**Kick-off: compact autonomous mobile robot for live shows**

A stage integrator wants small floor robots for one client's exhibition hall. They drive in formation on timed paths sent over Wi-Fi, and entertain people who stand close by. They carry no payload. We plan ten a year, at a works cost of at most €5,000 each, with special tooling spread over the first ten.

**Size and mass.** At most 520 mm wide, 500 mm long and 280 mm high with everything stowed; at most 16 kg, so that one person can lift it.

**Driving.** 1 m/s, and it turns on the spot. The floor is level, dry and indoors, with panel joints up to 4 mm high. Nothing may hang lower than 12 mm. A driven wheel that jams may see 5 N m without damage.

**Power.** 24 V, 60 W on average, three hours between charges. The client's charging cabinet has 5.5 x 2.5 mm barrel plugs. Charging and changing the battery must not need the top opened.

**Show.** Short words in light, readable from all round; coloured light on top; sound; and signals that come into view within 0.3 s, in time with the music. No cable may show.

**Safety**
- It notices people all round, and slows to 0.3 m/s when something is within 0.5 m ahead or behind.
- At that speed, a touch at either end stops it before hard contact.
- An emergency stop to ISO 13850 can be struck from above with 150 N. It stops the robot from 1 m/s within 0.25 m, and resetting it restarts nothing.
- Whatever stands out at either end bears 250 N downward at its middle, as from a foot.

The designer's answer:

### What the stage asks of the wheels

At the 16 kg limit, stopping from 1 m/s in 0.25 m takes 1²/(2 × 0.25) = 2 m/s², or 32 N. Two 120 mm wheels then need 0.96 N m each. The tyres must also keep their grip while the floor rises or falls by 4 mm under them.

The other cases are a jammed wheel at 5 N m, the whole robot (157 N) landing on one tyre, a 250 N foot on a bumper and a 150 N slap on the stop.

### Choosing the layout

| Question | Chosen | Alternative | Why it loses |
|---|---|---|---|
| Wheels | two driven at mid-length, four castors | four driven omni wheels | sideways travel isn't asked for; two more motors and driver boards cost money |
| Wheel mounting | sprung, 5 mm each way | fixed | with the castors on a 4 mm joint, the driven tyres hang in the air |
| Motor | in the hub, no gears | geared motor inboard | about 100 mm long, it would reach to 64 mm from the centreline; the battery's opening reaches 96 mm |
| Emergency stop | the turret is its knob | a button beside the turret | the turret would stand higher, so a hand might strike that first |
| Body | printed pieces | moulded pieces | one €20,000 mould adds €2,000 to each of ten robots |

The body is 400 mm square. The battery sits in the middle between the drives, and the castors stand at the corners. A 4 mm base plate carries the running gear and a 2 mm deck carries the electronics.

### Keeping the tyres on the floor

Each axle is clamped in a block that slides on two 8 mm posts in ball bushes. Each spring is 20.1 mm shorter than free at 0.72 N/mm, which gives 14.5 N. Two springs and about 19 N of wheel and carrier put 48 N on the tyre. At full droop about 41 N remains, so the 16 N of braking force needs a friction of 0.39.

With 157 N on one tyre, 49 mm outboard of the posts, each bush takes 157 × 49/2/30 = 128 N, reckoned over 30 mm of its length. A 5 N m jam adds 83 N at right angles, and its push of 83 N at the tyre adds another 21 N there and 38 N in line. Together that is about 196 N, against a rating of 431 N. The hollow axle is weakest where the clamp's flat begins: 157 N × 34 mm/264 mm³ = 20 MPa.

### Torque on each axis

| Axis | Needs | Has |
|---|---|---|
| Wheel | 0.96 N m; 159 rpm at 1 m/s | 2 N m rated, 5 N m peak, 200 rpm |
| Flag | 0.010 N m, from 11 g at 97 mm | servo: 0.06 N m continuous, 0.18 N m stall |
| Aerial | about 0.001 N m | the same servo |
| Turret | 50 g at 15 mm radius spins up in 0.04 s | 0.03 N m, 900 rpm |

### One turret for words, sight and stopping

A column of LEDs spins behind a red window and writes words on it. A lidar core on the same rotor takes 4,500 readings a second, or 300 a turn. A slip ring feeds both.

The window and cap ride on an acetal sleeve, 59 mm long, round an aluminium pedestal. A pin across the sleeve presses the stop button inside, and two keeper screws pull the button's head up to reset it. A slap on the cap's corner acts 38 mm off the axis, and the sleeve would wedge only at a friction above 59/(2 × 38) = 0.78. After 4 mm the sleeve lands on the deck, which spares the button.

The button's break contacts drop a holding relay. That cuts the supply of every drive and shorts the hub motors through resistors. Restarting takes a separate command.

### A bumper that can't wedge

Each bar floats on two 6 mm pins and two springs, so a blow on one end swings it. A yoke on the pins' tails holds two microswitches closed at rest. They open after about 1.5 mm of the 15 mm stroke.

Under a foot, each pin bends at the guide's front face: 125 N × 28.5 mm/21.2 mm³ = 168 MPa, which normalised C45 steel bears, as it yields at 340 MPa. The guide's front wall stands on the base plate, so the downward load goes through the printed plastic in compression. The pins' tails push up on its rear wall with 125 N × 28.5/91.5 = 39 N each.

### Making ten a year

| Pieces | Material | Process | What it asks of the shape |
|---|---|---|---|
| Base plate, deck, tray, castor brackets | aluminium 5052-H32 | laser, some bent | flat outlines; bends with an inner radius of one thickness |
| Drive brackets, axle blocks | aluminium 6061-T6 | milled | bores that must agree are cut in one clamping |
| Drum, cover, pedestal | aluminium 6061-T6 | turned | round; in the hub, each bearing seat is cut in one chucking with what must run true to it |
| Axle | steel C45 | turned, milled | flat, keyway and lead slot cut in one clamping |
| Wheel discs, turret sleeve | acetal | turned | round, with few cross holes |
| Shells, band, bumpers, aerials, flag | PETG | printed, most painted | a flat face for the bed; long pieces split at a corner and bonded |
| Lid, turret cap | ABS | routed, painted | worked from two sides |
| Sensor panes, light windows | acrylic | laser; panes bent hot | single curves |

Motors, encoders, castors, ball bushes, servos, battery, computer, lidar and switches are bought.

### Leads that nobody sees

Motor leads leave through the hollow axles, with slack for the springing. Leads cross the deck in five grommets, wide enough for the battery's plug. The lid's leads are tied to it and have a loop, so that it can stand beside the robot. The charging socket sits in the rear sensor window, and the main switch faces the floor.

### Building and servicing

1. Build the hubs and drive modules, and screw them to the base plate with the castors, bumpers, flag drive and main switch.
2. Add the pillars, then the deck with turret and rangers, then the boards.
3. Close the sides with the lower shells and the band.
4. Fit the lid, which is held by magnets and located by four studs. One stud is thicker, so the lid goes on only one way.
5. Raise the battery on its tray from below; four screws hold it.

### Check against the brief

- **Size:** met, at 462 x 448 x 253 mm with the turret pulled to the top of its play, of 520 x 500 x 280 mm.
- **Mass:** estimated at 14 kg; to be weighed.
- **Speed and turning:** met at 24 V, with 159 of 200 rpm. A low battery slows it: 1 m/s needs 24 × 159/200 = 19.1 V, which the end of a charge must still give; to be tested.
- **Joints of 4 mm:** met by 5 mm of travel each way.
- **Ground clearance:** met under the body, 15.8 mm at the battery's screw heads, but missed at the wheels. The 104 mm hub covers turn 8 mm and the 108 mm wheel discs (120 - 108)/2 = 6 mm above the floor, since discs of 114 mm would have only 3 mm and could scuff a 4 mm joint. Both must shrink to 120 - 24 = 96 mm, which leaves no room for the cover's screws on their 98 mm circle or for the disc's 96 mm seat, so new fixings are to be worked out, unless the buyer, who is to be asked, exempts wheels.
- **Jammed wheel:** met at the bushes by calculation. The motor bears 5 N m only as a peak, so its driver must cut off a jam after 1 s, which isn't in the model yet; in that time 24 V x 6 A = 144 W warms the 190 g of copper by 144/(190 × 0.385) = 2 K; this and the axle's clamp are to be tested.
- **Three hours:** met on paper. Six cells in series at 3.6 V and 10 Ah hold 216 Wh, or 3.6 h at 60 W; a pack faded below 180/216 = 83% must be replaced.
- **Charging and battery change:** met; the socket takes 5.5 x 2.5 mm plugs, and the lid stays on. The cabinet's voltage is to be asked.
- **Words, light and sound:** light and sound are fitted, but safe words are missed. At 15 turns a second the words may flicker; to be tested. Red flashes can trigger seizures at that rate, and in a few people up to about 60 a second, so the rotor needs five columns for 5 × 15 = 75 a second; their room beside the lidar is to be worked out.
- **Signals within 0.3 s:** 95° at 500°/s takes 0.19 s; to be tested under load. Keeping time with the music and place in formation isn't shown; how the robots share a clock and find their position is to be worked out.
- **No visible cables:** met from standing height. Two black walls on the rotor hide the turret's thin wires, which could otherwise show through the red window at rest. The view from floor level, through the 8 mm gaps over the wheels, is to be tested.
- **Noticing people:** missed behind the raised aerials, which shade part of the lidar's view; elsewhere to be tested. The lidar looks out about 230 mm above the floor.
- **Slowing within 0.5 m:** missed. Each end has a single ranger near one corner, so low things elsewhere can be missed. More rangers must cover each end's whole width and the aerials' shadow; their number and windows are to be worked out.
- **Stop on touch:** missed beside the bar, which spans 272 of the body's 400 mm; it must reach across each end. Elsewhere to be tested. From 0.3 m/s, 13.5 mm asks for 3.3 m/s², which leaves little time to react; the switching and braking times are to be worked out. From 1 m/s the bumper can't prevent hard contact.
- **Emergency stop within 0.25 m:** to be tested. The shorted motors brake less as they slow, and can't hold the robot on a slope.
- **ISO 13850:** met in colour by a red cap over a yellow hood; in the lid's bronze they would miss it. Latching and reset are provided for; the stop circuit's performance level, at least c, is to be worked out.
- **150 N slap:** to be tested. As a plate held at its edges, the deck dips about 5 mm; the stop's contacts hang 10 mm above the battery strap, so 10 - 5 = 5 mm remains. Their leads leave sideways, no lower than the tabs; led downward, they would hang only about 4 mm above the strap and could touch it.
- **250 N on a bumper:** missed, since the robot tips. The pins bear the load; the printed bar and guide are to be tested. With the front castors trailing, the sprung tyres help to lift the rear: it starts to rise at about (137 - 96) N × 107/105 = 42 N, and 137 N × 107/105 = 140 N tips the robot forward until the bar meets the floor. To limit the lift to the springs' travel, smaller castors with less trail must stand further out and touch the floor over 250 × 212/(250 + 137) = 137 mm from the axles, even when trailing; their fit is to be worked out, and the distance checked against the weighed mass.
- **Cost:** not costed; parts and labour must be priced against the €5,000 before release. Mould-free bodywork, two drives instead of four and bought motors and castors serve it.

### What holds up the release

The model below still lacks the drivers' jam cut-off and the changes to castors, rangers, LED columns and bumper bars. All five hold up its release, as do the costing and the buyer's answer on the wheels' clearance.

design.py (build123d, millimetres) builds the pieces and their assembly, and ends with product, the parts list, where each made piece names the folder of its shop programs. Its other words: bodies: what moves as one, the first standing still; joins: how the copies of a body hold; joints: a tree, each at 0 in the pose drawn; stops: copies that meet at the end of a range; followers: pushed along until they touch; rolls: how it runs on the floor; springs: their two ends; cables: drawn only; order: each copy with the way it comes from, and how far; show: about six seconds of the product at work; along: threaded on before the wire is fixed; bends: pressed aside as the other moves; yearly: how many are made in a year; spec: the ratings, loads, sizes and flows of such a product; turn: leaves its place by turning; drives: what moves each axis. Part 1 of 4:

FILE: design.py
"""Compact show robot: two sprung hub drives, four castors, a spinning turret, two aerials and a flag.

The origin lies on the floor midway between the wheels; +y is forward, and the vents are at the rear.
"""

import math
from functools import cache

from build123d import *


# ---------------------------------------------------------------- outside
HALF = 200  # half the side of the body
CORNER_R = 50
SKIRT_Z = 17  # ground clearance of the shells
SHELL_TOP = 138
BAND_Z = 140
BAND_TOP = 194
LID_TOP = 214
SEAM = 122  # from the middle of a face to its seams
SEAM_GAP = 0.6
SHELL_EDGE = 1.5
BAND_EDGE = 2
ARCH_R = 68
TRIANGLE_Z = 107  # apex of the sensor window, which lies on the seam line
TRIANGLE_ANGLE = 29
STRIPE = [(142, TRIANGLE_Z), (136.5, 97), (178, 23), (189, 23)]  # slit beside the triangle, as x and z
STRIPE_ANGLE = 20  # direction of that cut through the corner
VENT_X, VENT_Z, VENT_SIDE = 74, 169, 34
VENT_SLOTS, VENT_PITCH, VENT_WIDTH = 9, 5.2, 2.4
FLAG_SLOT, FLAG_SLOT_Z = 7, 37
TRIM_X, TRIM_Z = (105, 122), 48  # two screw heads over the right end of the rear bar

WALL = 3
FLANGE_W, FLANGE_MITRE = 20, 8  # inward flanges of shells and band
SHELL_FLANGE_T, BAND_FLANGE_T = 5, 3
LEDGE_W, LEDGE_T = 8, 3  # carries the lid
FIXING = 188  # line of the shell screws
TOP_FIXINGS, FOOT_FIXINGS = (105, 136), (79, 136)  # along a face
BAND_HOLE = 4.8  # M4, ISO 273 coarse, in band and deck: takes up the shrinkage of the long printed pieces
ROCKER_FIXING = 114  # the right panel's front foot stands clear of the main switch
BOSS_D, BOSS_H = 11, 10
INSERT_D, INSERT_L, INSERT_HOLE = 5, 6, 8  # M4 heat-set insert
STUD_AT, STUD_D, STUD_RISE, STUD_PLAY = 172, 18, 3, 1  # corner studs that locate the lid
KEY_STUD_D = 22  # the front left stud is thicker, so the lid goes on one way only
MAGNET_D, MAGNET_H = 6, 3  # about 7 N a pair: one edge of the lid lifts with 20 N
COLLAR_SIDE, COLLAR_H, VENT_DEPTH = 44, 11, 6  # behind each vent
BED_TURN = 45  # the three long pieces lie across the printer's bed and are bonded to their corners
PANE_T, PANE_FROM, PANE_ARC, PANE_Z = 2, 66, 56, (25, 115)
RIB_GAP = 0.5  # from the end shell's ribs to the pillars that back them

# ---------------------------------------------------------------- lid
LID_HALF, LID_BEVEL = 198, 12
NECK_HALF, NECK_H = 195, 6
LIGHT_AT, LIGHT_END, LIGHT_W, LIGHT_TIP_R, LIGHT_TAPER = 144, 81, 11, 2.5, 14
LIGHT_INNER = 18  # the rear light is parted by the aerial slot
PANEL_R, PANEL_LINE, PANEL_DEPTH = 24, 1, 0.4  # seam round the middle of the lid
OPENING, OPENING_R, OPENING_EDGE = 80, 20, 1
AERIAL_SLOT_W, AERIAL_SLOT_Y, AERIAL_SLOT_R = 32, (-170, -84), 3.5
LIGHT_T = 3
CEILING_Z, ROOM_HALF, ROOM_R = 205, 184, 80  # underside of the lid
SKIN_T, POCKET_R = 4, 10
LID_POCKETS = [(0, 29, 256, 198), (-87, -103, 82, 50), (87, -103, 82, 50), (0, 168, 240, 24), (-168, 0, 24, 240), (168, 0, 24, 240)]  # x, y, length, width
CHANNEL_W, CHANNEL_END, CHANNEL_INNER = 8, 76, 35  # the LEDs stand in these
PILOT_D, PILOT_DEPTH = 2.5, 7  # for 3 mm tapping screws
STRIP_PILOT_D, STRIP_PILOT_DEPTH = 2, 5.5  # for 2.5 mm tapping screws; they stop under the windows' seats
SMALL_PILOT_D = 1.6  # for 2 mm tapping screws

# ---------------------------------------------------------------- base and deck
BASE_Z, BASE_T, BASE_HALF = 20, 4, 195
BASE_TOP = BASE_Z + BASE_T
BASE_EDGE = 0.4  # chamfer on the outline and the large openings, both faces
WHEEL_NOTCH = (164, 56)
DECK_T, DECK_HALF = BAND_Z - SHELL_TOP, 197
DECK_VENTS, DECK_VENT_SIZE = [(100 + 16 * k, 112) for k in range(4)], (60, 8)
PILLAR_AT, PILLAR_AF, PILLAR_THREAD = (62, 173), 10, 10
PILLAR_L = SHELL_TOP - BASE_TOP
CLEAR = {2: 2.4, 2.5: 2.9, 3: 3.4, 4: 4.5, 5: 5.5}  # ISO 273, medium
PITCH = {2: 0.4, 2.5: 0.45, 3: 0.5, 4: 0.7, 5: 0.8, 6: 1}
LEAD_IN = 0.5

# ---------------------------------------------------------------- wheels; along the axle, z = 0 is the middle of the tyre
TRACK, WHEEL_D, TYRE_W, TYRE_R = 400, 120, 40, 3
AXLE_Z = WHEEL_D / 2
DISC_D, DISC_BACK, DISC_FACE, DISC_R = 108, 20.5, 29, 3  # clears a floor joint
DISC_T, DISC_WEB, DISC_BORE, DISC_POCKET = 2.5, 23.5, 96.2, 17  # slips onto the drum's pilot
DISC_PIN_AT, DISC_PIN_RISE = 35, 2.5  # a dowel turns the disc
DRUM_D, DRUM_BORE, DRUM_ROOM, DRUM_PILOT, DRUM_NOSE = 104, 92, 88, 96, 16
DRUM_FLOOR, DRUM_BACK = 12, 23
BEARING_BORE, BEARING_D, BEARING_W, BEARING_LIP = 15, 32, 9, 27  # 6002
BEARING_SEAT, BEARING_HOUSE, BEARING_RELIEF = 14.98, 31.98, 0.7  # f6 and N7: the rings that turn are pressed, those that stand slide
SEAL_D, SEAL_SET = 28, 0.4  # the bearings' seals lie below their faces
WAVE_D, WAVE_BORE, WAVE_T, WAVE_H = 22, 15.2, 0.25, 0.9  # preloads the bearings and takes up the lengths' scatter
BEARING_Z = (-30, DRUM_FLOOR)
COVER_T, COVER_SPIGOT, COVER_BOSS, COVER_END = 4, 3, 40, -32
COVER_ROOM = 86  # the cover is hollowed to its bearing's face, 4 clear of the motor's lead
COVER_PCD, COVER_SCREWS, COVER_THREAD = 98, 6, 7
AXLE_ENDS, AXLE_BODY, AXLE_COLLAR, AXLE_BORE = (-67, 20.5), 19.98, 24, 8
AXLE_FLAT = 6  # from the axis
LEAD_SLOT_W, LEAD_SLOT_Z = 6, (-20.5, -11.5)
LINER_L, LINER_T = 7, 0.5  # guards the motor's lead in that slot
STACK_Z, STATOR_HUB_Z, COLLAR_W = (-11, 7), (-9, 7), 2
KEY_B, KEY_L, KEY_DEPTH = 6, 14, 3.5  # DIN 6885
KEY_Z = sum(STATOR_HUB_Z) / 2
CIRCLIPS = {15: (14.3, 1.1, 1, 3.6, 2.2), 20: (19, 1.3, 1.2, 4, 2.6)}  # DIN 471: groove, its width, thickness, lug, back
STATOR_D, STATOR_BORE, STATOR_YOKE, STATOR_TEETH, END_TURN = 81, 20, 50, 18, 4
TOOTH_W, WINDING_W = 5.5, (9, 12)  # a coil widens with its slot, from the yoke to the tooth's tip
MAGNET_RING_BORE, MAGNET_POLES, MAGNET_T = 82, 20, 1.8  # the rest of the ring is its back iron
ENCODER_D, ENCODER_W = 49, 6
READER_AT, READER_SIZE, READER_PITCH, READER_THREAD = 31, (12, 26, 8), 18, 5

# ---------------------------------------------------------------- springing
TRAVEL = 5  # each way
POST_X, POST_Y = 151, 27
BLOCK_T, BLOCK_W, BLOCK_H, BLOCK_R = 30, 74, 32.8, 3  # as high as the room between a ball bush's grooves
BLOCK_Z = POST_X - TRACK / 2  # middle of the block, along the axle
CAP_W, CAP_T, CAP_PITCH, CAP_ROOM, CAP_GAP, CAP_THREAD = 33, 8, 23, 35, 0.5, 13
BRACKET_W, BRACKET_T, BRACKET_LEG, BRACKET_FOOT, BRACKET_R = 104, 24, 12, 6.5, 7
BRIDGE_T = 8
BRACKET_H = PILLAR_L - BRIDGE_T
LEG_Y, LEG_SCREW_X, LEG_THREAD = (BRACKET_W - BRACKET_LEG) / 2, 6, 10
DOWEL_D, DOWEL_PRESS, DOWEL_L, DOWEL_Y = 4, 3.97, 10, 10
DOWEL_SLOT = (6, 4.04)  # one dowel locates the bracket by a reamed hole, and the other clocks it by this slot
BRIDGE_SCREW_X, ACCESS_D = 7, 6  # a key reaches the clamp's screws through deck and bridge
POST_D, SPIGOT_D, SPIGOT_L = 8, 6, 6  # hardened and ground shaft, h6
BUSH_OD, BUSH_L, BUSH_BORE, BUSH_SEAL = 15, 45, 8.04, (12.2, 0.45)  # linear ball bush LM8LUU, in an H7 bore
LOWER_WASHER_D, UPPER_WASHER_D, WASHER_BORE, WASHER_T = 14, 12, 7.5, 2
SEAT_D, SEAT_BORE, SEAT_T = 16, 8.4, 1.6  # ISO 7089 M8, under each spring
SPACER_D, SPACER_WALL = 12, 1.5
FOOT_TOP = BASE_TOP + BRACKET_FOOT
BRIDGE_Z = BASE_TOP + BRACKET_H
SPRING_Z = AXLE_Z + BUSH_L / 2 + SEAT_T
SPACER_Z = SPRING_Z + TRAVEL + WASHER_T
WHEEL_SPRING = dict(wire=1, outer=15, active_coils=5, free_length=66, fitted_length=BRIDGE_Z - SPRING_Z)

# ---------------------------------------------------------------- castors
CASTOR_AT, CASTOR_WELL = 130, 100
CASTOR_D, CASTOR_W, CASTOR_H, CASTOR_OFF = 50, 20, 70, 23
CASTOR_PLATE, CASTOR_T, CASTOR_HOLES, CASTOR_HOLE = 60, 2, 48, 6.2
CASTOR_HUB, CASTOR_AXLE, CASTOR_RACE, CASTOR_RH = 25, 6, 40, 8
PERCH_T, PERCH_W, PERCH_LEG, PERCH_TOE = 3, 64, 54, 77  # castor bracket, from the swivel axis
PERCH_SCREW, PERCH_PITCH = 69, 44
CLINCH = {4: (5.4, 7.9, 2), 6: (8.7, 11, 4)}  # shank, body, height

# ---------------------------------------------------------------- battery
BATTERY = (150, 84, 70)  # six cells in series and four in parallel, 25.2 V when full
BATTERY_PLUG_AT, BATTERY_PLUG, PLUG_DEPTH, PLUG_PITCH = (31, 50), (21, 8.2, 15.6), 7, 7.2  # XT60, in the pack's left end
CONTACT_D, CONTACT_L, CONTACT_GRIP = 3.5, 6, 0.05
HATCH = (192, 96)
TRAY_T, TRAY_L, TRAY_LIP_L, TRAY_LIP_H, TRAY_GAP = 2, 224, 120, 16, 0.5
TRAY_SCREWS = (104, 30)
STRAP_T, STRAP_W, STRAP_END, STRAP_SCREW = 1.5, 40, 95, 87
PAD_L, PAD_T, PAD_FITTED = 130, 6, 4

# ---------------------------------------------------------------- bumpers; a bar floats on its pins, so that a blow on one end swings it and can't wedge it
BAR_L, BAR_PROUD, BAR_Z, BAR_H, BAR_R, BAR_EDGE = 272, 24, 18, 20, 18, 4
BAR_GAP, BAR_END_GAP, BAR_SWING = 1, 3, 3
BUMP = 15
PIN_X, PIN_Z, PIN_D, PIN_END, PIN_STUD, PIN_THREAD = 38, 31, 6, 92, 6, 7
PIN_SOCKET, PIN_SOCKET_D = 12, 6.2  # the pin's full body stands in the bar and spares the thread
TOMMY_D, TOMMY_Z = 2.5, 85  # cross hole to tighten the pin by
PIN_RELIEF = (3, 1.6)  # behind the thread
YOKE_L, YOKE_H, YOKE_T = 100, 12, 3  # joins the pins' tails; at rest it lies on the guide and holds both switches closed
GUIDE_W, GUIDE_FRONT, GUIDE_H, GUIDE_WALL, GUIDE_FLOOR, GUIDE_THROAT = 104, 183.5, 20, 10, 3.5, 50
GUIDE_BORE, GUIDE_EYE, GUIDE_SLOT = 6.4, 7.4, 21  # the bar swings about the eyes in front, and the pins' tails sweep in the slots
GUIDE_SCREWS = [(x, y) for x in (-22, 22) for y in (124, 152)]
COIL_X, COIL_POCKET, COIL_IN_BAR, COIL_IN_GUIDE = 22, 10.3, 3, 16  # the springs' pockets
BUFFER_D, BUFFER_H, BUFFER_SEAT = 10, 3, 0.5  # takes the last 1 of the stroke
BUMPER_SPRING = dict(wire=1, outer=9.5, active_coils=12, free_length=41, fitted_length=HALF + COIL_IN_BAR - GUIDE_FRONT + COIL_IN_GUIDE)
SWITCH_X, SWITCH_Z, SWITCH_SHELF = 13.5, 30.3, 14
SWITCH_L, SWITCH_H, SWITCH_T, SWITCH_BELOW, SWITCH_PITCH = 19.8, 10.2, 6.4, 2.9, 9.5
SWITCH_TAGS, SWITCH_TAG_L = (-8, 0.8, 8), 6.4
LEVER_AT, LEVER_L, LEVER_W, LEVER_T, LEVER_LIFT, LEVER_HELD = (-8.6, 7.6), 16, 3.6, 0.3, 12.5, 3  # held 0.5 past its click
SWITCH_Y = PIN_END + LEVER_AT[1] + LEVER_L * math.sin(math.radians(LEVER_HELD)) + LEVER_T / 2

# ---------------------------------------------------------------- turret; it is the stop button's knob: struck, it stays down, and it is pulled up to reset
WINDOW_D, WINDOW_WALL = 52, 2.5
HOOD_TOP, HOOD_SIDE = 207, 78
CAP_Z, CAP_SIDE, CAP_R, CAP_H = 246, 63, 16, 6
CROWN_R, CROWN_H = 30, 3.5  # the cap's top falls away to its rim
HOOD_T, HOOD_COLLAR_D, HOOD_COLLAR_H, GROOVE_DEPTH, GROOVE_PLAY = 4, 64, 10, 1.5, 0.2
STOP_RISE, STOP_TRAVEL, STOP_HOLE, STOP_HEAD_D, STOP_HEAD_H = 27, 4, 16.2, 30, 14  # on the turret's axis
STOP_TABS, STOP_TAB_Z = [(x, y) for x in (-4.4, 4.4) for y in (-6.7, 6.7)], -34
SLEEVE_D, SLEEVE_BORE, SLEEVE_Z, SLEEVE_TOP = 58, 46, BAND_Z + STOP_TRAVEL, HOOD_TOP - HOOD_T  # it lands on the deck, which takes the blow
STRIKER_D, STRIKER_L, STRIKER_PRESS, STRIKER_SLOT = 6, 55, 5.9, 6.2  # lies across the button's head
STOP_PLAY = 1  # under the button's head and over the striker, so that the button snaps home both ways
STRIKER_Z, KEEPER_Z = BAND_Z + STOP_RISE + STRIKER_D / 2, BAND_Z + STOP_RISE - STOP_HEAD_H - STOP_PLAY - 3 / 2  # two M3 keepers reach under the head's rim
PEDESTAL_D, PEDESTAL_BORE, PEDESTAL_H, PEDESTAL_PCD, PEDESTAL_THREAD = 45.8, 34, SLEEVE_TOP - BAND_Z, 40, 7
ROOF_Z, ROOF_T, RECESS_D, RECESS_PILOT, RECESS_PILOT_H = 188, 4, 42, 40.04, 3  # the motor stands on the roof, centred in a recess
PORT_D, PORT_Z = 14, 177  # the turret's leads leave to the rear, plugs and all
SPINNER_D, SPINNER_H, SPINNER_BASE, SPINNER_BORE, SPINNER_PCD, SPINNER_TOP_PITCH = 40, 15, 5, 13.5, 28, 26
SPINNER_LEAD, SPINNER_LEAD_HOLE = (0, -15.5), 9
SLIP_D, SLIP_L, SLIP_FLANGE, SLIP_FLANGE_T, SLIP_PCD, SLIP_STUB, SLIP_STUB_L = 12.5, 14, 21, 1.5, 17, 5, 4
COUPLING_D, COUPLING_L, COUPLING_GRIP = 7, 7.5, 0.2  # a soft tube turns the slip ring and spares its bearings
ROTOR_Z = ROOF_Z + SPINNER_H
ROTOR_D, ROTOR_T, ROTOR_POST, ROTOR_POST_H, ROTOR_FACE, ROTOR_WALL = 40, 3, (7, 7), 34, 12, 1.2
EYE_Z, EYE_HOLES = 224, [(-6, -9), (-6, 9)]  # centre of the LED column and of the lidar's board
LIDAR_HOLES, LIDAR_RISE, LIDAR_BLOCK, BARREL_D, BARREL_GAP = [(-6, -11), (-6, -3)], 7, (18, 10, 4), 7, 1  # a barrel round each lens reaches to the window
RANGER_SIZE, RANGER_LENS, EYE_HOLE, EYE_PLUG, PLUG_H = (20, 24), (8, 10, 3), 2.2, (4, 0), 4
OBSTACLE_Z, OBSTACLE_GAP = 76, 0.5  # ranger behind each triangle
HANGER_W, HANGER_T, HANGER_H, HANGER_Y, HANGER_SCREWS = 8, 8, 12, (152, 178), (158, 172)  # carries it under the deck

# ---------------------------------------------------------------- aerials and flag
AERIAL_TILT, AERIAL_L, AERIAL_W, AERIAL_T, AERIAL_SWING = 18, 68, 12, 3, 95
AERIAL_AT, AERIAL_CRANK = (9.5, -154, 198), 9  # pivot; fully raised, a blade stands 1 clear of the slot's corner
CHEEK_T, CHEEK_END, CHEEK_KNEE, CHEEK_GAP, KEEL_FLAT, TAB_T = 6, 2, 188, 0.3, 2, 4
CHEEK_SCREWS = [(27, -100), (10, -177)]
FLAG_T, FLAG_Z, FLAG_PROUD = 3, (142, 191), 25
FLAG_AT, STAFF_W, FLAG_SWING = (-186, -SEAM + FLAG_SLOT / 2, 50), 8, 80  # pivot
HUB_D, HUB_T, SPLINE_HOLE = 10, 4.5, 4.7
MOUNT_W, MOUNT_T, MOUNT_L, MOUNT_FOOT, MOUNT_H, MOUNT_SCREWS = 18, 6, 19, 8, 39, (9, 15)  # flag servo's bracket
MOUNT_SPINE = 5.5  # beside the servo; the other side is open
SERVO_L, SERVO_W, SERVO_EARS, SERVO_EAR_T, SERVO_UP, SERVO_DOWN = 22.8, 12.2, 32.3, 2.5, 6.8, 15.9
SERVO_AX, SERVO_HOLES, SERVO_COLLAR, SERVO_SPLINE, SERVO_TIP = 6.1, (-19.2, 8.6), 10.8, 4.8, 13.8
SERVO_MID, HUB_Z = SERVO_AX - SERVO_L / 2, SERVO_COLLAR + 0.5
SERVO_LEAD = (SERVO_AX - 1, 0, 4 - SERVO_DOWN)
MOUNT_Y = FLAG_AT[1] - FLAG_T / 2 + HUB_T + HUB_Z  # where the flag servo's ears seat

# ---------------------------------------------------------------- electrics
BOARD_T, STANDOFF_D, STANDOFF_L = 1.6, 4.2, 8
BOARD_Z, BOARD_HOLE, BOARD_INSET, BOARD_R = SHELL_TOP + STANDOFF_L, 3.2, 5, 3
POWER_SIZE, POWER_AT = (160, 84), (0, 124)
POWER_PLUGS = dict(battery=(-64, -24), switch=(-64, 14), charger=(-62, 31), stop=(-38, 33), left=(-40, -32), right=(-22, -32), signals=(2, -34), controller=(32, -34), computer=(62, -35))
DRIVER_SIZE, DRIVER_X = (78, 104), 141
DRIVER_PLUGS = dict(supply=(-29, 28), motor=(-29, 10), encoder=(-32, -12), bus=(-32, -30))
CONTROL_SIZE, CONTROL_AT = (116, 76), (-104, -112)
CONTROL_PLUGS = dict(
    power=(-38, 31), signals=(-20, 31), left=(-6, 31), right=(6, 31), flag=(17, 31), front_bumper=(29, 31), front_ranger=(42, 31),
    spinner=(52, 20), slip_ring=(52, 6), rear_bumper=(52, -8), rear_ranger=(52, -21),
    speaker=(-43, -31), lights=(-28, -31), fan=(-13, -31), left_aerial=(0, -31), right_aerial=(12, -31), computer=(26, -31),
)
CONTROL_TURNS = {name: 0 if y > 30 else 180 if y < -30 else 270 for name, (x, y) in CONTROL_PLUGS.items()}  # each socket lies along its edge of the board
SUPPLY_TURN, COLUMN_TURN = 180, 90  # the supply sockets of power and driver boards, and the LED column's socket
VH, XH, PH, SH = 3.96, 2.5, 2, 1  # pitches of the JST sockets
STRIP_W, LONG_STRIP, SHORT_STRIP, STRIP_INSET = 14, 184, 68, 5
SHORT_STRIP_AT, LONG_PLUG, SHORT_PLUG = 58, 55, 13
COLUMN_SIZE = (22, 32)
COMPUTER_SIZE, COMPUTER_AT = (85, 56), (100, -112)
COMPUTER_USB, COMPUTER_UART = (-31, -25, (9, 7, 3)), (-10, -23, (5, 3, 4))  # sockets of its supply and of the serial lead
COMPUTER_HOLES = [(x, y) for x in (-39, 19) for y in (-24.5, 24.5)]  # Raspberry Pi pattern, 58 x 49
GROMMET_HOLE, GROMMET_BORE, GROMMET_OD = 25, 19, 31  # an XT60 passes
GROMMETS = dict(left=(-92, 0), right=(92, 0), battery=(-84, 66), front=(-45, 45), rear=(-20, -58))
ROCKER_AT, ROCKER_HOLE, ROCKER_WELL, ROCKER_TABS, ROCKER_TAB_Z = (177, 74), 23, 28, (-3.5, 3.5), -25  # faces the floor, just inside the right skirt
PLATE_X, PLATE_Y, PLATE_T, PLATE_SCREWS = (163, 194), (58, 103), 2, [(178, 97), (188, 97)]  # the main switch's panel
SOCKET_AT, SOCKET_HOLE, SOCKET_TAG_Z = (113, 50), 12.2, -18.5  # in the rear triangle, over the bar
FAN_SIDE, FAN_T, FAN_PITCH, FAN_BORE, FAN_HUB = 40, 10, 32, 37.4, 21
TIE_AT, TIE_SIDE, TIE_H, TIE_DROP, TIE_BUNDLE = (-60, -30, LID_TOP - SKIN_T), 19, 4.6, 6.2, (17, 2)  # takes the pull of the lid's leads
SPEAKER_D, SPEAKER_OPEN, SPEAKER_SEAT, SPEAKER_TAGS = 40, 34.8, 1, (0, -12.4, -4.1)

# ---------------------------------------------------------------- screw heads: diameter, height, key
CAP_HEADS = {2.5: (4.5, 2.5, 2), 3: (5.5, 3, 2.5), 4: (7, 4, 3)}
BUTTON_HEADS = {3: (5.7, 1.65, 2), 4: (7.6, 2.2, 2.5), 5: (9.5, 2.75, 3), 6: (10.5, 3.3, 4)}
PAN_HEADS = {2: (3.8, 1.6), 2.5: (4.75, 2.1), 3: (5.7, 2.5)}
COUNTERSINK = 9  # ISO 10642 M4

UP = (Align.CENTER, Align.CENTER, Align.MIN)
DOWN = (Align.CENTER, Align.CENTER, Align.MAX)
FLIP = Rot(180, 0, 0)
QUARTERS = (0, 90, 180, 270)
HALVES = [Rot(0, 0, 0), Rot(0, 0, 180)]  # right and left, or front and rear


# ================================================================ features that many pieces share
def four(x, y):
    return [(i * x, j * y) for j in (1, -1) for i in (1, -1)]


def around(d, count, start=0):
    turns = [math.radians(start + 360 * k / count) for k in range(count)]
    return [(d / 2 * math.cos(t), d / 2 * math.sin(t)) for t in turns]


def board_holes(size):
    return four(size[0] / 2 - BOARD_INSET, size[1] / 2 - BOARD_INSET)


def plan(half, mode=Mode.ADD):
    """The body's outline, or one that runs parallel inside it."""
    return RectangleRounded(2 * half, 2 * half, CORNER_R - HALF + half, mode=mode)


def span(xs, ys, zs, mode=Mode.ADD):
    """A box between two values on each axis."""
    with Locations(tuple(sum(pair) / 2 for pair in (xs, ys, zs))):
        return Box(*(abs(b - a) for a, b in (xs, ys, zs)), mode=mode)


def blind(d, depth):
    Cylinder(d / 2, depth, align=DOWN, mode=Mode.SUBTRACT)


def mouth(d):
    """The lead-in chamfer of a hole."""
    Cone(d / 2, d / 2 + LEAD_IN, LEAD_IN, align=DOWN, mode=Mode.SUBTRACT)


def drill_depth(d, depth):
    return depth + 4 * PITCH[d]


def tapped(d, depth):
    """A blind metric thread, with its core hole running on below it."""
    blind(d, depth)
    blind(d - PITCH[d], drill_depth(d, depth))


def turned(profile):
    """A solid of revolution about z, from (diameter, z) points."""
    with BuildPart() as body:
        with BuildSketch(Plane.XZ):
            with BuildLine():
                Polyline([(d / 2, z) for d, z in profile], close=True)
            make_face()
        revolve(axis=Axis.Z)
    return body.part


def tube(outer, inner, low, high):
    return turned([(inner, low), (outer, low), (outer, high), (inner, high)])


TOP_SCREWS = [p for along in TOP_FIXINGS for p in four(along, FIXING) + four(FIXING, along)]
CORNER_FEET = four(FIXING, FOOT_FIXINGS[1])
RIGHT_FEET, LEFT_FEET = ([(FIXING, -FOOT_FIXINGS[0]), (FIXING, y)] for y in (ROCKER_FIXING, FOOT_FIXINGS[0]))  # each as on the right side
FOOT_SCREWS = [*RIGHT_FEET, *((-x, -y) for x, y in LEFT_FEET), *CORNER_FEET]


# ================================================================ lower shell
def foot_columns(points):
    """Columns on a shell's inner wall, each with a hole for an insert in its foot."""
    for x, y in points:
        inner, outer = (math.copysign(v, x) for v in (FIXING - BOSS_D / 2, HALF - WALL))
        span((inner, outer), (y - BOSS_D / 2, y + BOSS_D / 2), (BASE_TOP, SHELL_TOP))
    with Locations([(x, y, BASE_TOP + INSERT_HOLE) for x, y in points]):
        blind(INSERT_D, INSERT_HOLE)


@cache
def shell_ring():
    """The lower shell in one: wall, top flange, screw bosses and columns, wheel arches."""
    with BuildPart() as ring:
        with BuildSketch(Plane.XY.offset(SKIRT_Z)):
            plan(HALF)
        extrude(amount=SHELL_TOP - SKIRT_Z)
        levels = ring.edges().group_by(Axis.Z)
        chamfer(levels[0] + levels[-1], SHELL_EDGE)
        with BuildSketch(Plane.XY.offset(SKIRT_Z)):
            plan(HALF - WALL)
        extrude(amount=SHELL_TOP - SHELL_FLANGE_T - SKIRT_Z, mode=Mode.SUBTRACT)
        with BuildSketch(Plane.XY.offset(SHELL_TOP)):
            plan(HALF - FLANGE_W)
        extrude(amount=-SHELL_FLANGE_T, mode=Mode.SUBTRACT)
        with Locations([(x, y, SHELL_TOP) for x, y in TOP_SCREWS]):
            Cylinder(BOSS_D / 2, BOSS_H, align=DOWN)
        foot_columns(CORNER_FEET)
        with Locations([(x, y, SHELL_TOP) for x, y in TOP_SCREWS]):
            blind(INSERT_D, INSERT_HOLE)
        with BuildSketch(Plane.YZ):
            with Locations((0, AXLE_Z)):
                Circle(ARCH_R)
                Rectangle(2 * ARCH_R, AXLE_Z, align=(Align.CENTER, Align.MAX))
        extrude(amount=HALF, both=True, mode=Mode.SUBTRACT)
    return ring.part


@cache
def shell_end():
    """One end of the lower shell, with two ribs, the notch for its bumper and its triangular sensor window."""
    foot = (TRIANGLE_Z - SKIRT_Z) * math.tan(math.radians(TRIANGLE_ANGLE))
    with BuildPart() as end:
        add(shell_ring())
        span((-HALF, HALF), (SEAM, HALF), (0, SHELL_TOP), Mode.INTERSECT)
        for x in (-PILLAR_AT[0], PILLAR_AT[0]):
            span((x - WALL / 2, x + WALL / 2), (PILLAR_AT[1] + PILLAR_AF / 2 + RIB_GAP, HALF - WALL), (BAR_Z + BAR_H + 2 * BAR_GAP, SHELL_TOP))
        with BuildSketch(Plane.XZ.offset(-HALF)):
            Polygon((SEAM, TRIANGLE_Z), (SEAM - foot, SKIRT_Z), (SEAM + foot, SKIRT_Z), align=None)
            Rectangle(BAR_L + 2 * BAR_END_GAP, BAR_Z + BAR_H + BAR_GAP, align=(Align.CENTER, Align.MIN))
        extrude(amount=CORNER_R - BOSS_D, mode=Mode.SUBTRACT)
        with BuildSketch(Plane.XZ.offset(-HALF)):
            Polygon(*STRIPE, align=None)
        extrude(amount=FLANGE_W, dir=Vector(0, -1, 0).rotate(Axis.Z, -STRIPE_ANGLE), mode=Mode.SUBTRACT)
    return end.part


def across_bed(whole):
    """The front of a ring from the left corner to the right seam, turned to lie across the printer's bed."""
    with BuildPart() as run:
        add(whole)
        span((-HALF, SEAM), (SEAM, HALF), (0, LID_TOP), Mode.INTERSECT)
        with Locations(Location((SEAM, HALF - FLANGE_W), 45)):
            Box(FLANGE_MITRE, FLANGE_MITRE, LID_TOP, align=UP, mode=Mode.SUBTRACT)
    with BuildPart() as piece:
        add(run.part, rotation=(0, 0, BED_TURN))
    return piece.part


def corner_of(whole):
    with BuildPart() as corner:
        add(whole)
        span((SEAM, HALF), (SEAM, HALF), (0, LID_TOP), Mode.INTERSECT)
    return corner.part


def side_of(whole, flag, feet=()):
    """The right-hand panel between the seams; with the flag's slot it is the left one, turned half round."""
    with BuildPart() as side:
        add(whole)
        span((SEAM, HALF), (SEAM_GAP - SEAM, SEAM - SEAM_GAP), (0, LID_TOP), Mode.INTERSECT)
        if flag:
            span((SEAM, HALF), (SEAM - FLAG_SLOT, SEAM), (FLAG_SLOT_Z, LID_TOP), Mode.SUBTRACT)
        if feet:
            foot_columns(feet)
    return side.part


def make_end_shell():
    return across_bed(shell_end())


TRIM_SCREWS = [Plane((-x, HALF, TRIM_Z), (1, 0, 0), (0, 1, 0)).location for x in TRIM_X]  # as at the front


def make_rear_shell():
    """An end shell with bosses for the two screws that show over the bar."""
    with BuildPart() as end:
        add(shell_end())
        with Locations([screw * Pos(0, 0, -WALL) for screw in TRIM_SCREWS]):
            Cone(BOSS_D / 2 - 2, BOSS_D / 2 + 2, 4, align=DOWN)
        with Locations(TRIM_SCREWS):
            blind(STRIP_PILOT_D, BOSS_H)
    return across_bed(end.part)


def make_corner_shell():
    return corner_of(shell_end())


def make_right_shell():
    return side_of(shell_ring(), flag=False, feet=RIGHT_FEET)


def make_left_shell():
    return side_of(shell_ring(), flag=True, feet=LEFT_FEET)


PANE_NOTCH = (BAR_L / 2 + BAR_END_GAP + BAR_GAP, BAR_Z + BAR_H + 2 * BAR_GAP)
SOCKET_SEAT = Plane((SOCKET_AT[0], HALF - WALL, SOCKET_AT[1]), (0, 0, 1), (0, 1, 0)).location  # as at the front
RANGER_Y, HANGER_X = HALF - WALL - PANE_T - OBSTACLE_GAP - RANGER_LENS[2] - BOARD_T, SEAM - EYE_HOLES[0][0]
OBSTACLE_EYES = [half * Plane((SEAM, RANGER_Y, OBSTACLE_Z), (-1, 0, 0), (0, 1, 0)).location for half in HALVES]


def make_sensor_pane():
    """Smoked pane, clear to infrared, behind the triangle and its slit, bent to the shell's corner."""
    tangent, radius = HALF - CORNER_R, CORNER_R - WALL
    with BuildPart() as pane:
        with BuildSketch(Plane.XY.offset(PANE_Z[0])):
            plan(HALF - WALL)
            plan(HALF - WALL - PANE_T, Mode.SUBTRACT)
            edge = Vector(tangent, tangent) + Vector(0, 2 * radius).rotate(Axis.Z, -PANE_ARC)
            Polygon((PANE_FROM, tangent), (tangent, tangent), (edge.X, edge.Y), (PANE_FROM, 2 * HALF), align=None, mode=Mode.INTERSECT)
        extrude(amount=PANE_Z[1] - PANE_Z[0])
        span((0, PANE_NOTCH[0]), (0, HALF), (0, PANE_NOTCH[1]), Mode.SUBTRACT)
    return pane.part


def make_socket_pane():
    """The rear pane, which also carries the charging socket."""
    plain_pane = make_sensor_pane()
    with BuildPart() as pane:
        add(plain_pane)
        with Locations(SOCKET_SEAT):
            blind(SOCKET_HOLE, PANE_T)
    return pane.part


def make_ranger_hanger():
    """Hangs from the deck and holds the obstacle ranger by its two holes, just clear of the pane."""
    back, front = HANGER_Y
    low, high = (OBSTACLE_Z + side * (RANGER_SIZE[1] / 2 + 2) for side in (-1, 1))
    knee = high + RANGER_Y - front
    with BuildPart() as hanger:
        with BuildSketch(Plane.YZ.offset(HANGER_X)):
            Polygon((back, SHELL_TOP), (back, SHELL_TOP - HANGER_H), (front - HANGER_T, knee), (front - HANGER_T, high), (RANGER_Y - HANGER_T, low),
                    (RANGER_Y, low), (RANGER_Y, high), (front, knee), (front, SHELL_TOP), align=None)
        extrude(amount=HANGER_W / 2, both=True)
        with Locations([(HANGER_X, y, SHELL_TOP) for y in HANGER_SCREWS]):
            blind(PILOT_D, HANGER_H - 2)
        with Locations([OBSTACLE_EYES[0] * Pos(hole) for hole in EYE_HOLES]):
            blind(SMALL_PILOT_D, HANGER_T - 2)
    return hanger.part


# ================================================================ band
FAN = Plane((VENT_X, WALL + COLLAR_H - HALF, VENT_Z), (0, 0, 1), (0, 1, 0)).location
SPEAKER = Pos(-2 * VENT_X, 0, 0) * FAN
STUDS = {(STUD_AT, STUD_AT): STUD_D, (-STUD_AT, STUD_AT): KEY_STUD_D, (-STUD_AT, -STUD_AT): STUD_D, (STUD_AT, -STUD_AT): STUD_D}


@cache
def band_ring():
    """The band in one: wall, screw flange, a ledge for the lid, and a stud with a magnet in each corner."""
    with BuildPart() as room:
        with BuildSketch(Plane.XY.offset(BAND_Z + BAND_FLANGE_T)):
            plan(HALF - WALL)
        extrude(amount=BAND_TOP - LEDGE_T - BAND_Z - BAND_FLANGE_T)
        chamfer(room.edges().group_by(Axis.Z)[-1], LEDGE_W - WALL)
        extrude(room.faces().sort_by(Axis.Z)[-1], amount=LEDGE_T)
        with BuildSketch(Plane.XY.offset(BAND_Z)):
            plan(HALF - FLANGE_W)
        extrude(amount=BAND_FLANGE_T)
    with BuildPart() as ring:
        with BuildSketch(Plane.XY.offset(BAND_Z)):
            plan(HALF)
        extrude(amount=BAND_TOP - BAND_Z)
        chamfer(ring.edges().group_by(Axis.Z)[-1], BAND_EDGE)
        chamfer(ring.edges().group_by(Axis.Z)[0], BAND_EDGE / 2)
        add(room.part, mode=Mode.SUBTRACT)
        with PolarLocations(math.hypot(STUD_AT, STUD_AT), 4, 45):
            with Locations((STUD_D / 2, 0, BAND_Z + BAND_FLANGE_T)):
                Box(STUD_D - 1, WALL, BAND_TOP - LEDGE_T - BAND_Z - BAND_FLANGE_T, align=UP)
        for (x, y), d in STUDS.items():
            with Locations((x, y, BAND_Z)):
                Cylinder(d / 2, BAND_TOP + STUD_RISE - BAND_Z, align=UP)
        chamfer(ring.edges().group_by(Axis.Z)[-1], 2 * LEAD_IN)
        with Locations([(x, y, BAND_TOP + STUD_RISE) for x, y in STUDS]):
            blind(MAGNET_D + 0.2, MAGNET_H)
        with Locations([(x, y, BAND_Z + BAND_FLANGE_T) for x, y in TOP_SCREWS]):
            blind(BAND_HOLE, BAND_FLANGE_T)
    return ring.part


def make_front_band():
    return across_bed(band_ring())


def make_corner_band():
    return corner_of(band_ring())


def make_right_band():
    return side_of(band_ring(), flag=False)


def make_left_band():
    return side_of(band_ring(), flag=True)


def make_vent_panel():
    """Rear of the band: two fields of slanted slots, with a collar for the fan and one for the loudspeaker."""
    outside = Plane.XZ.offset(HALF)
    with BuildPart() as panel:
        add(band_ring())
        span((SEAM_GAP - SEAM, SEAM - SEAM_GAP), (-HALF, -SEAM), (0, LID_TOP), Mode.INTERSECT)
        with BuildSketch(outside.offset(-WALL)):
            with Locations((-VENT_X, VENT_Z), (VENT_X, VENT_Z)):
                Rectangle(COLLAR_SIDE, COLLAR_SIDE)
        extrude(amount=-COLLAR_H)
        with BuildSketch(outside.offset(-WALL)):
            with Locations((VENT_X, VENT_Z)):
                Circle(FAN_BORE / 2)
            with Locations((-VENT_X, VENT_Z)):
                Circle(SPEAKER_OPEN / 2)
        extrude(amount=-COLLAR_H, mode=Mode.SUBTRACT)
        with BuildSketch(outside):
            for x in (-VENT_X, VENT_X):
                for k in range(VENT_SLOTS):
                    across = (k - VENT_SLOTS // 2) * VENT_PITCH
                    with Locations(Location((x, VENT_Z), 45) * Pos(0, across)):
                        SlotOverall(VENT_SIDE * math.sqrt(2) - 2 * abs(across) - VENT_WIDTH, VENT_WIDTH)
        extrude(amount=-VENT_DEPTH, mode=Mode.SUBTRACT)
        with Locations(FAN):
            with GridLocations(FAN_PITCH, FAN_PITCH, 2, 2):
                blind(PILOT_D, PILOT_DEPTH)
        with Locations(SPEAKER):
            blind(SPEAKER_D + 0.4, SPEAKER_SEAT)
    return panel.part


# ================================================================ lid
def light_outline(start):
    """A light strip along x that tapers to a round tip; from a start of 0 it is whole and has two tips."""
    with BuildSketch() as strip:
        shoulder, tip = LIGHT_END - LIGHT_TAPER, LIGHT_END - LIGHT_TIP_R
        slope = math.atan2(LIGHT_W / 2, tip - shoulder) - math.asin(LIGHT_TIP_R / math.hypot(LIGHT_W / 2, tip - shoulder))
        x, y = tip + LIGHT_TIP_R * math.sin(slope), LIGHT_TIP_R * math.cos(slope)
        with BuildLine():
            Polyline((x, y), (shoulder, LIGHT_W / 2), (start, LIGHT_W / 2), (start, -LIGHT_W / 2), (shoulder, -LIGHT_W / 2), (x, -y))
            ThreePointArc((x, -y), (LIGHT_END, 0), (x, y))
        make_face()
        if start:
            fillet(strip.vertices().group_by(Axis.X)[0], LIGHT_TIP_R)
        else:
            mirror(about=Plane.YZ)
    return strip.sketch


LONG_LIGHTS = [Rot(0, 0, turn) * Pos(0, LIGHT_AT) for turn in (90, 0, -90)]
SHORT_LIGHTS = [Pos(0, -LIGHT_AT) * Rot(0, 0, turn) for turn in (180, 0)]
SHORT_STRIPS = [Pos(side * SHORT_STRIP_AT, -LIGHT_AT) * Rot(0, 0, 180) for side in (-1, 1)]
STRIP_SCREWS = [place * Pos(end * (length / 2 - STRIP_INSET), 0) for places, length in ((LONG_LIGHTS, LONG_STRIP), (SHORT_STRIPS, SHORT_STRIP)) for place in places for end in (-1, 1)]
WELL_SCREWS = [Pos(side * x, y) for side in (1, -1) for x, y in CHEEK_SCREWS]


def light_seats():
    long, short = light_outline(0), light_outline(LIGHT_INNER)
    with BuildSketch() as seats:
        with Locations(LONG_LIGHTS):
            add(long)
        with Locations(SHORT_LIGHTS):
            add(short)
    return seats.sketch


def light_channels():
    with BuildSketch() as channels:
        with Locations(LONG_LIGHTS):
            SlotOverall(2 * CHANNEL_END, CHANNEL_W)
        with Locations([place * Pos((CHANNEL_INNER + CHANNEL_END) / 2, 0) for place in SHORT_LIGHTS]):
            SlotOverall(CHANNEL_END - CHANNEL_INNER, CHANNEL_W)
    return channels.sketch


def lid_openings():
    with BuildSketch() as openings:
        RectangleRounded(OPENING, OPENING, OPENING_R)
        with Locations((0, sum(AERIAL_SLOT_Y) / 2)):
            RectangleRounded(AERIAL_SLOT_W, AERIAL_SLOT_Y[1] - AERIAL_SLOT_Y[0], AERIAL_SLOT_R)
    return openings.sketch


def make_lid():
    seats, channels, openings = light_seats(), light_channels(), lid_openings()
    top = Plane.XY.offset(LID_TOP)
    with BuildPart() as lid:
        with BuildSketch(top):
            plan(LID_HALF)
        extrude(amount=BAND_TOP + NECK_H - LID_TOP)
        chamfer(lid.edges().group_by(Axis.Z)[-1], LID_BEVEL)
        with BuildSketch(Plane.XY.offset(BAND_TOP)):
            plan(NECK_HALF)
        extrude(amount=NECK_H)
        with BuildSketch(Plane.XY.offset(BAND_TOP)):
            RectangleRounded(2 * ROOM_HALF, 2 * ROOM_HALF, ROOM_R)
        extrude(amount=CEILING_Z - BAND_TOP, mode=Mode.SUBTRACT)
        with BuildSketch(Plane.XY.offset(CEILING_Z)):
            for x, y, length, width in LID_POCKETS:
                with Locations((x, y)):
                    RectangleRounded(length, width, POCKET_R)
        extrude(amount=LID_TOP - SKIN_T - CEILING_Z, mode=Mode.SUBTRACT)
        with BuildSketch(top):
            for grow, mode in ((PANEL_LINE / 2, Mode.ADD), (-PANEL_LINE / 2, Mode.SUBTRACT)):
                RectangleRounded(2 * (LIGHT_AT + grow), 2 * (LIGHT_AT + grow), PANEL_R + grow, mode=mode)
        extrude(amount=-PANEL_DEPTH, mode=Mode.SUBTRACT)
        extrude(top * seats, amount=-LIGHT_T, dir=(0, 0, 1), mode=Mode.SUBTRACT)
        for through in (channels, openings):
            extrude(top * through, amount=CEILING_Z - LID_TOP, dir=(0, 0, 1), mode=Mode.SUBTRACT)
        rims = sorted(lid.faces().filter_by(Axis.Z).group_by(Axis.Z)[-1], key=lambda face: face.bounding_box().size.X)[0].inner_wires()
        chamfer(min(rims, key=lambda rim: rim.bounding_box().center().length).edges(), OPENING_EDGE)
        for (x, y), d in STUDS.items():
            with Locations(Pos(x, y, BAND_TOP) * FLIP):
                blind(d + STUD_PLAY, STUD_RISE)
                blind(MAGNET_D + 0.2, STUD_RISE + MAGNET_H)
        for screws, d, depth in ((STRIP_SCREWS, STRIP_PILOT_D, STRIP_PILOT_DEPTH), (WELL_SCREWS, PILOT_D, PILOT_DEPTH)):
            with Locations([place * Pos(0, 0, CEILING_Z) * FLIP for place in screws]):
                blind(d, depth)
    return lid.part


def light_window(start):
    outline = light_outline(start)
    with BuildPart() as window:
        with BuildSketch():
            add(outline)
            offset(amount=-0.15)
        extrude(amount=LIGHT_T)
    return window.part


def make_long_window():
    return light_window(0)


def make_short_window():
    return light_window(LIGHT_INNER)


# ================================================================ aerials and flag
def aerial_servo(side):
    """The servo's place: its shaft points inward and up, so that the blades spread as they rise."""
    x, y, z = AERIAL_AT
    shaft = Vector(-side, 0, 0).rotate(Axis.Y, side * AERIAL_TILT)
    return Plane(Vector(side * x, y, z) - shaft * HUB_Z, (0, -1, 0), shaft).location


FLAG_SERVO = Plane((FLAG_AT[0], MOUNT_Y, FLAG_AT[2]), (0, 0, 1), (0, -1, 0)).location


def servo_seat():
    """Window for a micro servo's case and the pilots for its ear screws."""
    with Locations((SERVO_MID, 0)):
        Box(SERVO_L + 0.5, SERVO_W + 0.5, 4 * SERVO_UP, mode=Mode.SUBTRACT)
    with Locations([(x, 0) for x in SERVO_HOLES]):
        Cylinder(SMALL_PILOT_D / 2, 4 * SERVO_UP, mode=Mode.SUBTRACT)


def spline_socket():
    """Takes the 21-tooth spline of a micro servo from below, and its M2 screw from above."""
    Cylinder(SPLINE_HOLE / 2, SERVO_TIP - HUB_Z, align=UP, mode=Mode.SUBTRACT)
    Cylinder(CLEAR[2] / 2, HUB_T, align=UP, mode=Mode.SUBTRACT)


def make_right_aerial():
    with BuildPart() as aerial:
        with BuildSketch():
            Circle(HUB_D / 2)
            Rectangle(STAFF_W, AERIAL_CRANK + AERIAL_T, align=(Align.CENTER, Align.MIN))
        extrude(amount=HUB_T)
        with BuildSketch(Plane.XZ.offset(-AERIAL_CRANK)) as blade:
            Polygon((0, 0), (0, HUB_T), (-STAFF_W, HUB_T), (-2 * STAFF_W, AERIAL_W), (-AERIAL_L, AERIAL_W), (-AERIAL_L, 0), align=None)
            fillet(blade.vertices().group_by(Axis.X)[0].sort_by(Axis.Y)[-1], AERIAL_W / 3)
        extrude(amount=AERIAL_T, dir=(0, 1, 0))
        spline_socket()
    return aerial.part


def make_left_aerial():
    right = make_right_aerial()
    with BuildPart() as aerial:
        add(right)
        mirror(about=Plane.XZ, mode=Mode.REPLACE)
    return aerial.part


def make_right_cheek():
    """Half of the trough under the lid's slot; its slanted wall carries the servo."""
    tilt = math.radians(AERIAL_TILT)

    def wall(depth, z):
        return AERIAL_AT[0] + (HUB_Z - SERVO_EAR_T - depth + (z - AERIAL_AT[2]) * math.sin(tilt)) / math.cos(tilt), z

    def keel(depth):
        return CHEEK_GAP, CHEEK_KNEE - wall(depth, CHEEK_KNEE)[0] + CHEEK_GAP

    rear, front = AERIAL_SLOT_Y
    (side_x, side_y), (_, tail_y) = CHEEK_SCREWS
    with BuildPart() as cheek:
        with BuildSketch(Plane.XZ.offset(CHEEK_END - rear)):
            foot, brim = keel(0)[1] + KEEL_FLAT, wall(0, CEILING_Z - KEEL_FLAT)
            Polygon((CHEEK_GAP, CEILING_Z), (CHEEK_GAP, foot), (CHEEK_GAP + KEEL_FLAT, foot), wall(0, CHEEK_KNEE), brim, (brim[0], CEILING_Z), align=None)
        extrude(amount=front - rear + 2 * CHEEK_END, dir=(0, 1, 0))
        span((CHEEK_GAP, side_x + HUB_D / 2), (side_y - HUB_D, side_y + HUB_D), (CEILING_Z - TAB_T, CEILING_Z))
        span((CHEEK_GAP, 2 * HUB_D), (tail_y - HUB_D / 2, rear), (CEILING_Z - TAB_T, CEILING_Z))
        with BuildSketch(Plane.XZ.offset(-rear)):
            Polygon((CHEEK_GAP, CEILING_Z), keel(CHEEK_T), wall(CHEEK_T, CHEEK_KNEE), wall(CHEEK_T, CEILING_Z), align=None)
        extrude(amount=front - rear, dir=(0, 1, 0), mode=Mode.SUBTRACT)
        with Locations(aerial_servo(1)):
            servo_seat()
        with Locations([(x, y, CEILING_Z) for x, y in CHEEK_SCREWS]):
            blind(CLEAR[3], TAB_T)
    return cheek.part


def make_left_cheek():
    right = make_right_cheek()
    with BuildPart() as cheek:
        add(right)
        mirror(about=Plane.YZ, mode=Mode.REPLACE)
    return cheek.part


def make_flag():
    """Staff and flag in one; x runs up the staff and y outward."""
    low, high = (z - FLAG_AT[2] for z in FLAG_Z)
    with BuildPart() as flag:
        with BuildSketch(Plane.XY.offset(HUB_T)):
            Rectangle(high, STAFF_W, align=(Align.MIN, Align.CENTER))
            with Locations((low, 0)):
                Rectangle(high - low, HALF + FLAG_AT[0] + FLAG_PROUD, align=Align.MIN)
        extrude(amount=-FLAG_T)
        Cylinder(HUB_D / 2, HUB_T, align=UP)
        spline_socket()
    return flag.part

def make_flag_mount():
    """Its window is open on the outer side: the servo slides in sideways, lead and all."""
    x = (FLAG_AT[0] - MOUNT_W / 2, FLAG_AT[0] + SERVO_W / 2 + MOUNT_SPINE)
    with BuildPart() as mount:
        span(x, (MOUNT_Y, MOUNT_Y + MOUNT_T), (BASE_TOP, BASE_TOP + MOUNT_H))
        span(x, (MOUNT_Y, MOUNT_Y + MOUNT_L), (BASE_TOP, BASE_TOP + MOUNT_FOOT))
        with Locations(FLAG_SERVO * Pos(SERVO_MID, 0, 0), Pos(-SERVO_W / 2, 0, 0) * FLAG_SERVO * Pos(SERVO_MID, 0, 0)):
            Box(SERVO_L + 0.5, SERVO_W + 0.5, MOUNT_T, align=DOWN, mode=Mode.SUBTRACT)
        with Locations([FLAG_SERVO * Pos(at, 0, 0) for at in SERVO_HOLES]):
            blind(SMALL_PILOT_D, MOUNT_T)
        with Locations([(FLAG_AT[0], MOUNT_Y + y, BASE_TOP + MOUNT_FOOT) for y in MOUNT_SCREWS]):
            blind(PILOT_D, MOUNT_FOOT)
    return mount.part


# ================================================================ base plate, deck and pillars
CORNERS = [Rot(0, 0, turn) * Pos(CASTOR_AT, CASTOR_AT) for turn in QUARTERS]
PERCH_HOLES = [p for along in (-PERCH_PITCH / 2, PERCH_PITCH / 2) for p in ((-PERCH_SCREW, along), (along, -PERCH_SCREW))]
BOARDS = [(Pos(POWER_AT), POWER_SIZE), (Pos(CONTROL_AT), CONTROL_SIZE), *((half * Pos(DRIVER_X, 0), DRIVER_SIZE) for half in HALVES)]


def spots(places, points):
    """Where the points of a pattern lie in plan, for each of several places."""
    return [tuple((place * Pos(point)).position)[:2] for place in places for point in points]


PERCH_SCREWS = spots(CORNERS, PERCH_HOLES)
BUMPER_SCREWS = spots(HALVES, GUIDE_SCREWS)
BRACKET_SCREWS = spots(HALVES, [(POST_X + x, y) for x, y in four(LEG_SCREW_X, LEG_Y)])
BRACKET_DOWELS = spots(HALVES, [(POST_X, -DOWEL_Y), (POST_X, DOWEL_Y)])
FLAG_SCREWS = [(FLAG_AT[0], MOUNT_Y + y) for y in MOUNT_SCREWS]
DECK_SCREWS = four(*PILLAR_AT) + spots(HALVES, [(POST_X - BRIDGE_SCREW_X, 0), (POST_X + BRIDGE_SCREW_X, 0)])
BOARD_SCREWS = [p for place, size in BOARDS for p in spots([place], board_holes(size))]
COMPUTER_SCREWS = spots([Pos(COMPUTER_AT)], COMPUTER_HOLES)
HANGER_FIXINGS = spots(HALVES, [(HANGER_X, y) for y in HANGER_SCREWS])
BASE_THREADS = PERCH_SCREWS + BUMPER_SCREWS + four(*TRAY_SCREWS) + PLATE_SCREWS
BASE_HOLES = {CLEAR[5]: BRACKET_SCREWS, CLEAR[4]: FOOT_SCREWS + four(*PILLAR_AT), CLEAR[3]: FLAG_SCREWS, DOWEL_PRESS: BRACKET_DOWELS, 4: BASE_THREADS}


def holes(d, points):
    with Locations(points):
        Circle(d / 2, mode=Mode.SUBTRACT)


def base_outline():
    """The base plate with its notches, the battery's hatch, and the wells of castors and main switch."""
    with BuildSketch() as outline:
        plan(BASE_HALF)
        with Locations(HALVES):
            with Locations((HALF, 0)):
                RectangleRounded(2 * (HALF - WHEEL_NOTCH[0]), 2 * WHEEL_NOTCH[1], BASE_T, mode=Mode.SUBTRACT)
            with Locations((0, HALF)):  # the bumper stops on the floor of this notch
                RectangleRounded(BAR_L + 2 * BAR_END_GAP + BASE_T, 2 * BUMP, BASE_T / 2, mode=Mode.SUBTRACT)
        RectangleRounded(*HATCH, BASE_T / 2, mode=Mode.SUBTRACT)
        holes(CASTOR_WELL, four(CASTOR_AT, CASTOR_AT))
        holes(ROCKER_WELL, [ROCKER_AT])
    return outline.sketch


def make_base_plate():
    outline = base_outline()
    with BuildPart() as plate:
        extrude(outline, amount=BASE_T)
        chamfer(plate.faces().filter_by(Axis.Z).edges(), BASE_EDGE)
        for d, points in BASE_HOLES.items():
            with Locations(points):
                Hole(d / 2)
    return plate.part


def make_deck():
    with BuildPart() as deck:
        with BuildSketch():
            plan(DECK_HALF)
            with Locations((-HALF, FLAG_AT[1])):
                SlotOverall(2 * (HALF + FLAG_AT[0] + STAFF_W + 2), FLAG_SLOT, mode=Mode.SUBTRACT)
            with Locations(DECK_VENTS):
                SlotOverall(*DECK_VENT_SIZE, rotation=90, mode=Mode.SUBTRACT)
            holes(BAND_HOLE, TOP_SCREWS)
            holes(CLEAR[4], DECK_SCREWS)
            holes(ACCESS_D, four(POST_X, CAP_PITCH / 2))
            holes(CLEAR[3], around(PEDESTAL_PCD, 4, 45) + HANGER_FIXINGS)
            holes(STANDOFF_D, BOARD_SCREWS + COMPUTER_SCREWS)
            holes(GROMMET_HOLE, list(GROMMETS.values()))
            holes(STOP_HOLE, [(0, 0)])
        extrude(amount=DECK_T)
    return deck.part


def make_switch_plate():
    """Lies on the base plate, so that the main switch's bezel is sunk in the plate's hole; one corner follows the castor's well."""
    with BuildPart() as plate:
        with BuildSketch():
            with Locations((sum(PLATE_X) / 2, sum(PLATE_Y) / 2)):
                RectangleRounded(PLATE_X[1] - PLATE_X[0], PLATE_Y[1] - PLATE_Y[0], 2 * PLATE_T)
            holes(CASTOR_WELL, [(CASTOR_AT, CASTOR_AT)])
            holes(ROCKER_HOLE, [ROCKER_AT])
            holes(CLEAR[4], PLATE_SCREWS)
        extrude(amount=PLATE_T)
    return plate.part


def make_pillar():
    with BuildPart() as pillar:
        with BuildSketch():
            RegularPolygon(PILLAR_AF / 2, 6, major_radius=False)
        extrude(amount=PILLAR_L)
        with Locations(Pos(0, 0, PILLAR_L), FLIP):
            tapped(4, PILLAR_THREAD)
    return pillar.part


def strip_section(points, t):
    """Section of a bent strip along its middle line; every bend has an inner radius of one thickness."""
    with BuildSketch() as section:
        with BuildLine():
            FilletPolyline(*points, radius=1.5 * t)
        trace(line_width=t)
    return section.sketch


def make_castor_bracket():
    """A shelf on two legs at right angles, with the castor's seat at z = 0."""
    leg, foot = -PERCH_LEG - PERCH_T / 2, BASE_TOP - CASTOR_H + PERCH_T / 2
    section = strip_section([(PERCH_W / 2, PERCH_T / 2), (leg, PERCH_T / 2), (leg, foot), (-PERCH_TOE, foot)], PERCH_T)
    with BuildPart() as bracket:
        for plane in (Plane.XZ, Plane.YZ):
            with BuildSketch(plane):
                add(section)
            extrude(amount=PERCH_W / 2, both=True)
        with GridLocations(CASTOR_HOLES, CASTOR_HOLES, 2, 2):
            Hole(CLINCH[6][0] / 2)
        with Locations(PERCH_HOLES):
            Hole(CLEAR[4] / 2)
    return bracket.part


# ================================================================ battery bay
def make_battery_tray():
    """Closes the hatch in the base plate from below; the top of its floor is z = 0."""
    lip = BATTERY[1] / 2 + TRAY_GAP + TRAY_T / 2
    section = strip_section([(-lip, TRAY_LIP_H), (-lip, -TRAY_T / 2), (lip, -TRAY_T / 2), (lip, TRAY_LIP_H)], TRAY_T)
    with BuildPart() as tray:
        with BuildSketch():
            RectangleRounded(TRAY_L, 2 * (lip - 1.5 * TRAY_T), 2 * TRAY_T)
            holes(CLEAR[4], four(*TRAY_SCREWS) + [(-STRAP_SCREW, 0), (STRAP_SCREW, 0)])
        extrude(amount=-TRAY_T)
        with BuildSketch(Plane.YZ):
            add(section)
        extrude(amount=TRAY_LIP_L / 2, both=True)
    return tray.part


def make_battery_strap():
    leg, top = BATTERY[0] / 2 + TRAY_GAP + STRAP_T / 2, BATTERY[2] + PAD_FITTED + STRAP_T / 2
    section = strip_section([(-STRAP_END, STRAP_T / 2), (-leg, STRAP_T / 2), (-leg, top), (leg, top), (leg, STRAP_T / 2), (STRAP_END, STRAP_T / 2)], STRAP_T)
    with BuildPart() as strap:
        with BuildSketch(Plane.XZ):
            add(section)
        extrude(amount=STRAP_W / 2, both=True)
        with Locations((-STRAP_SCREW, 0), (STRAP_SCREW, 0)):
            Hole(CLINCH[4][0] / 2)
    return strap.part
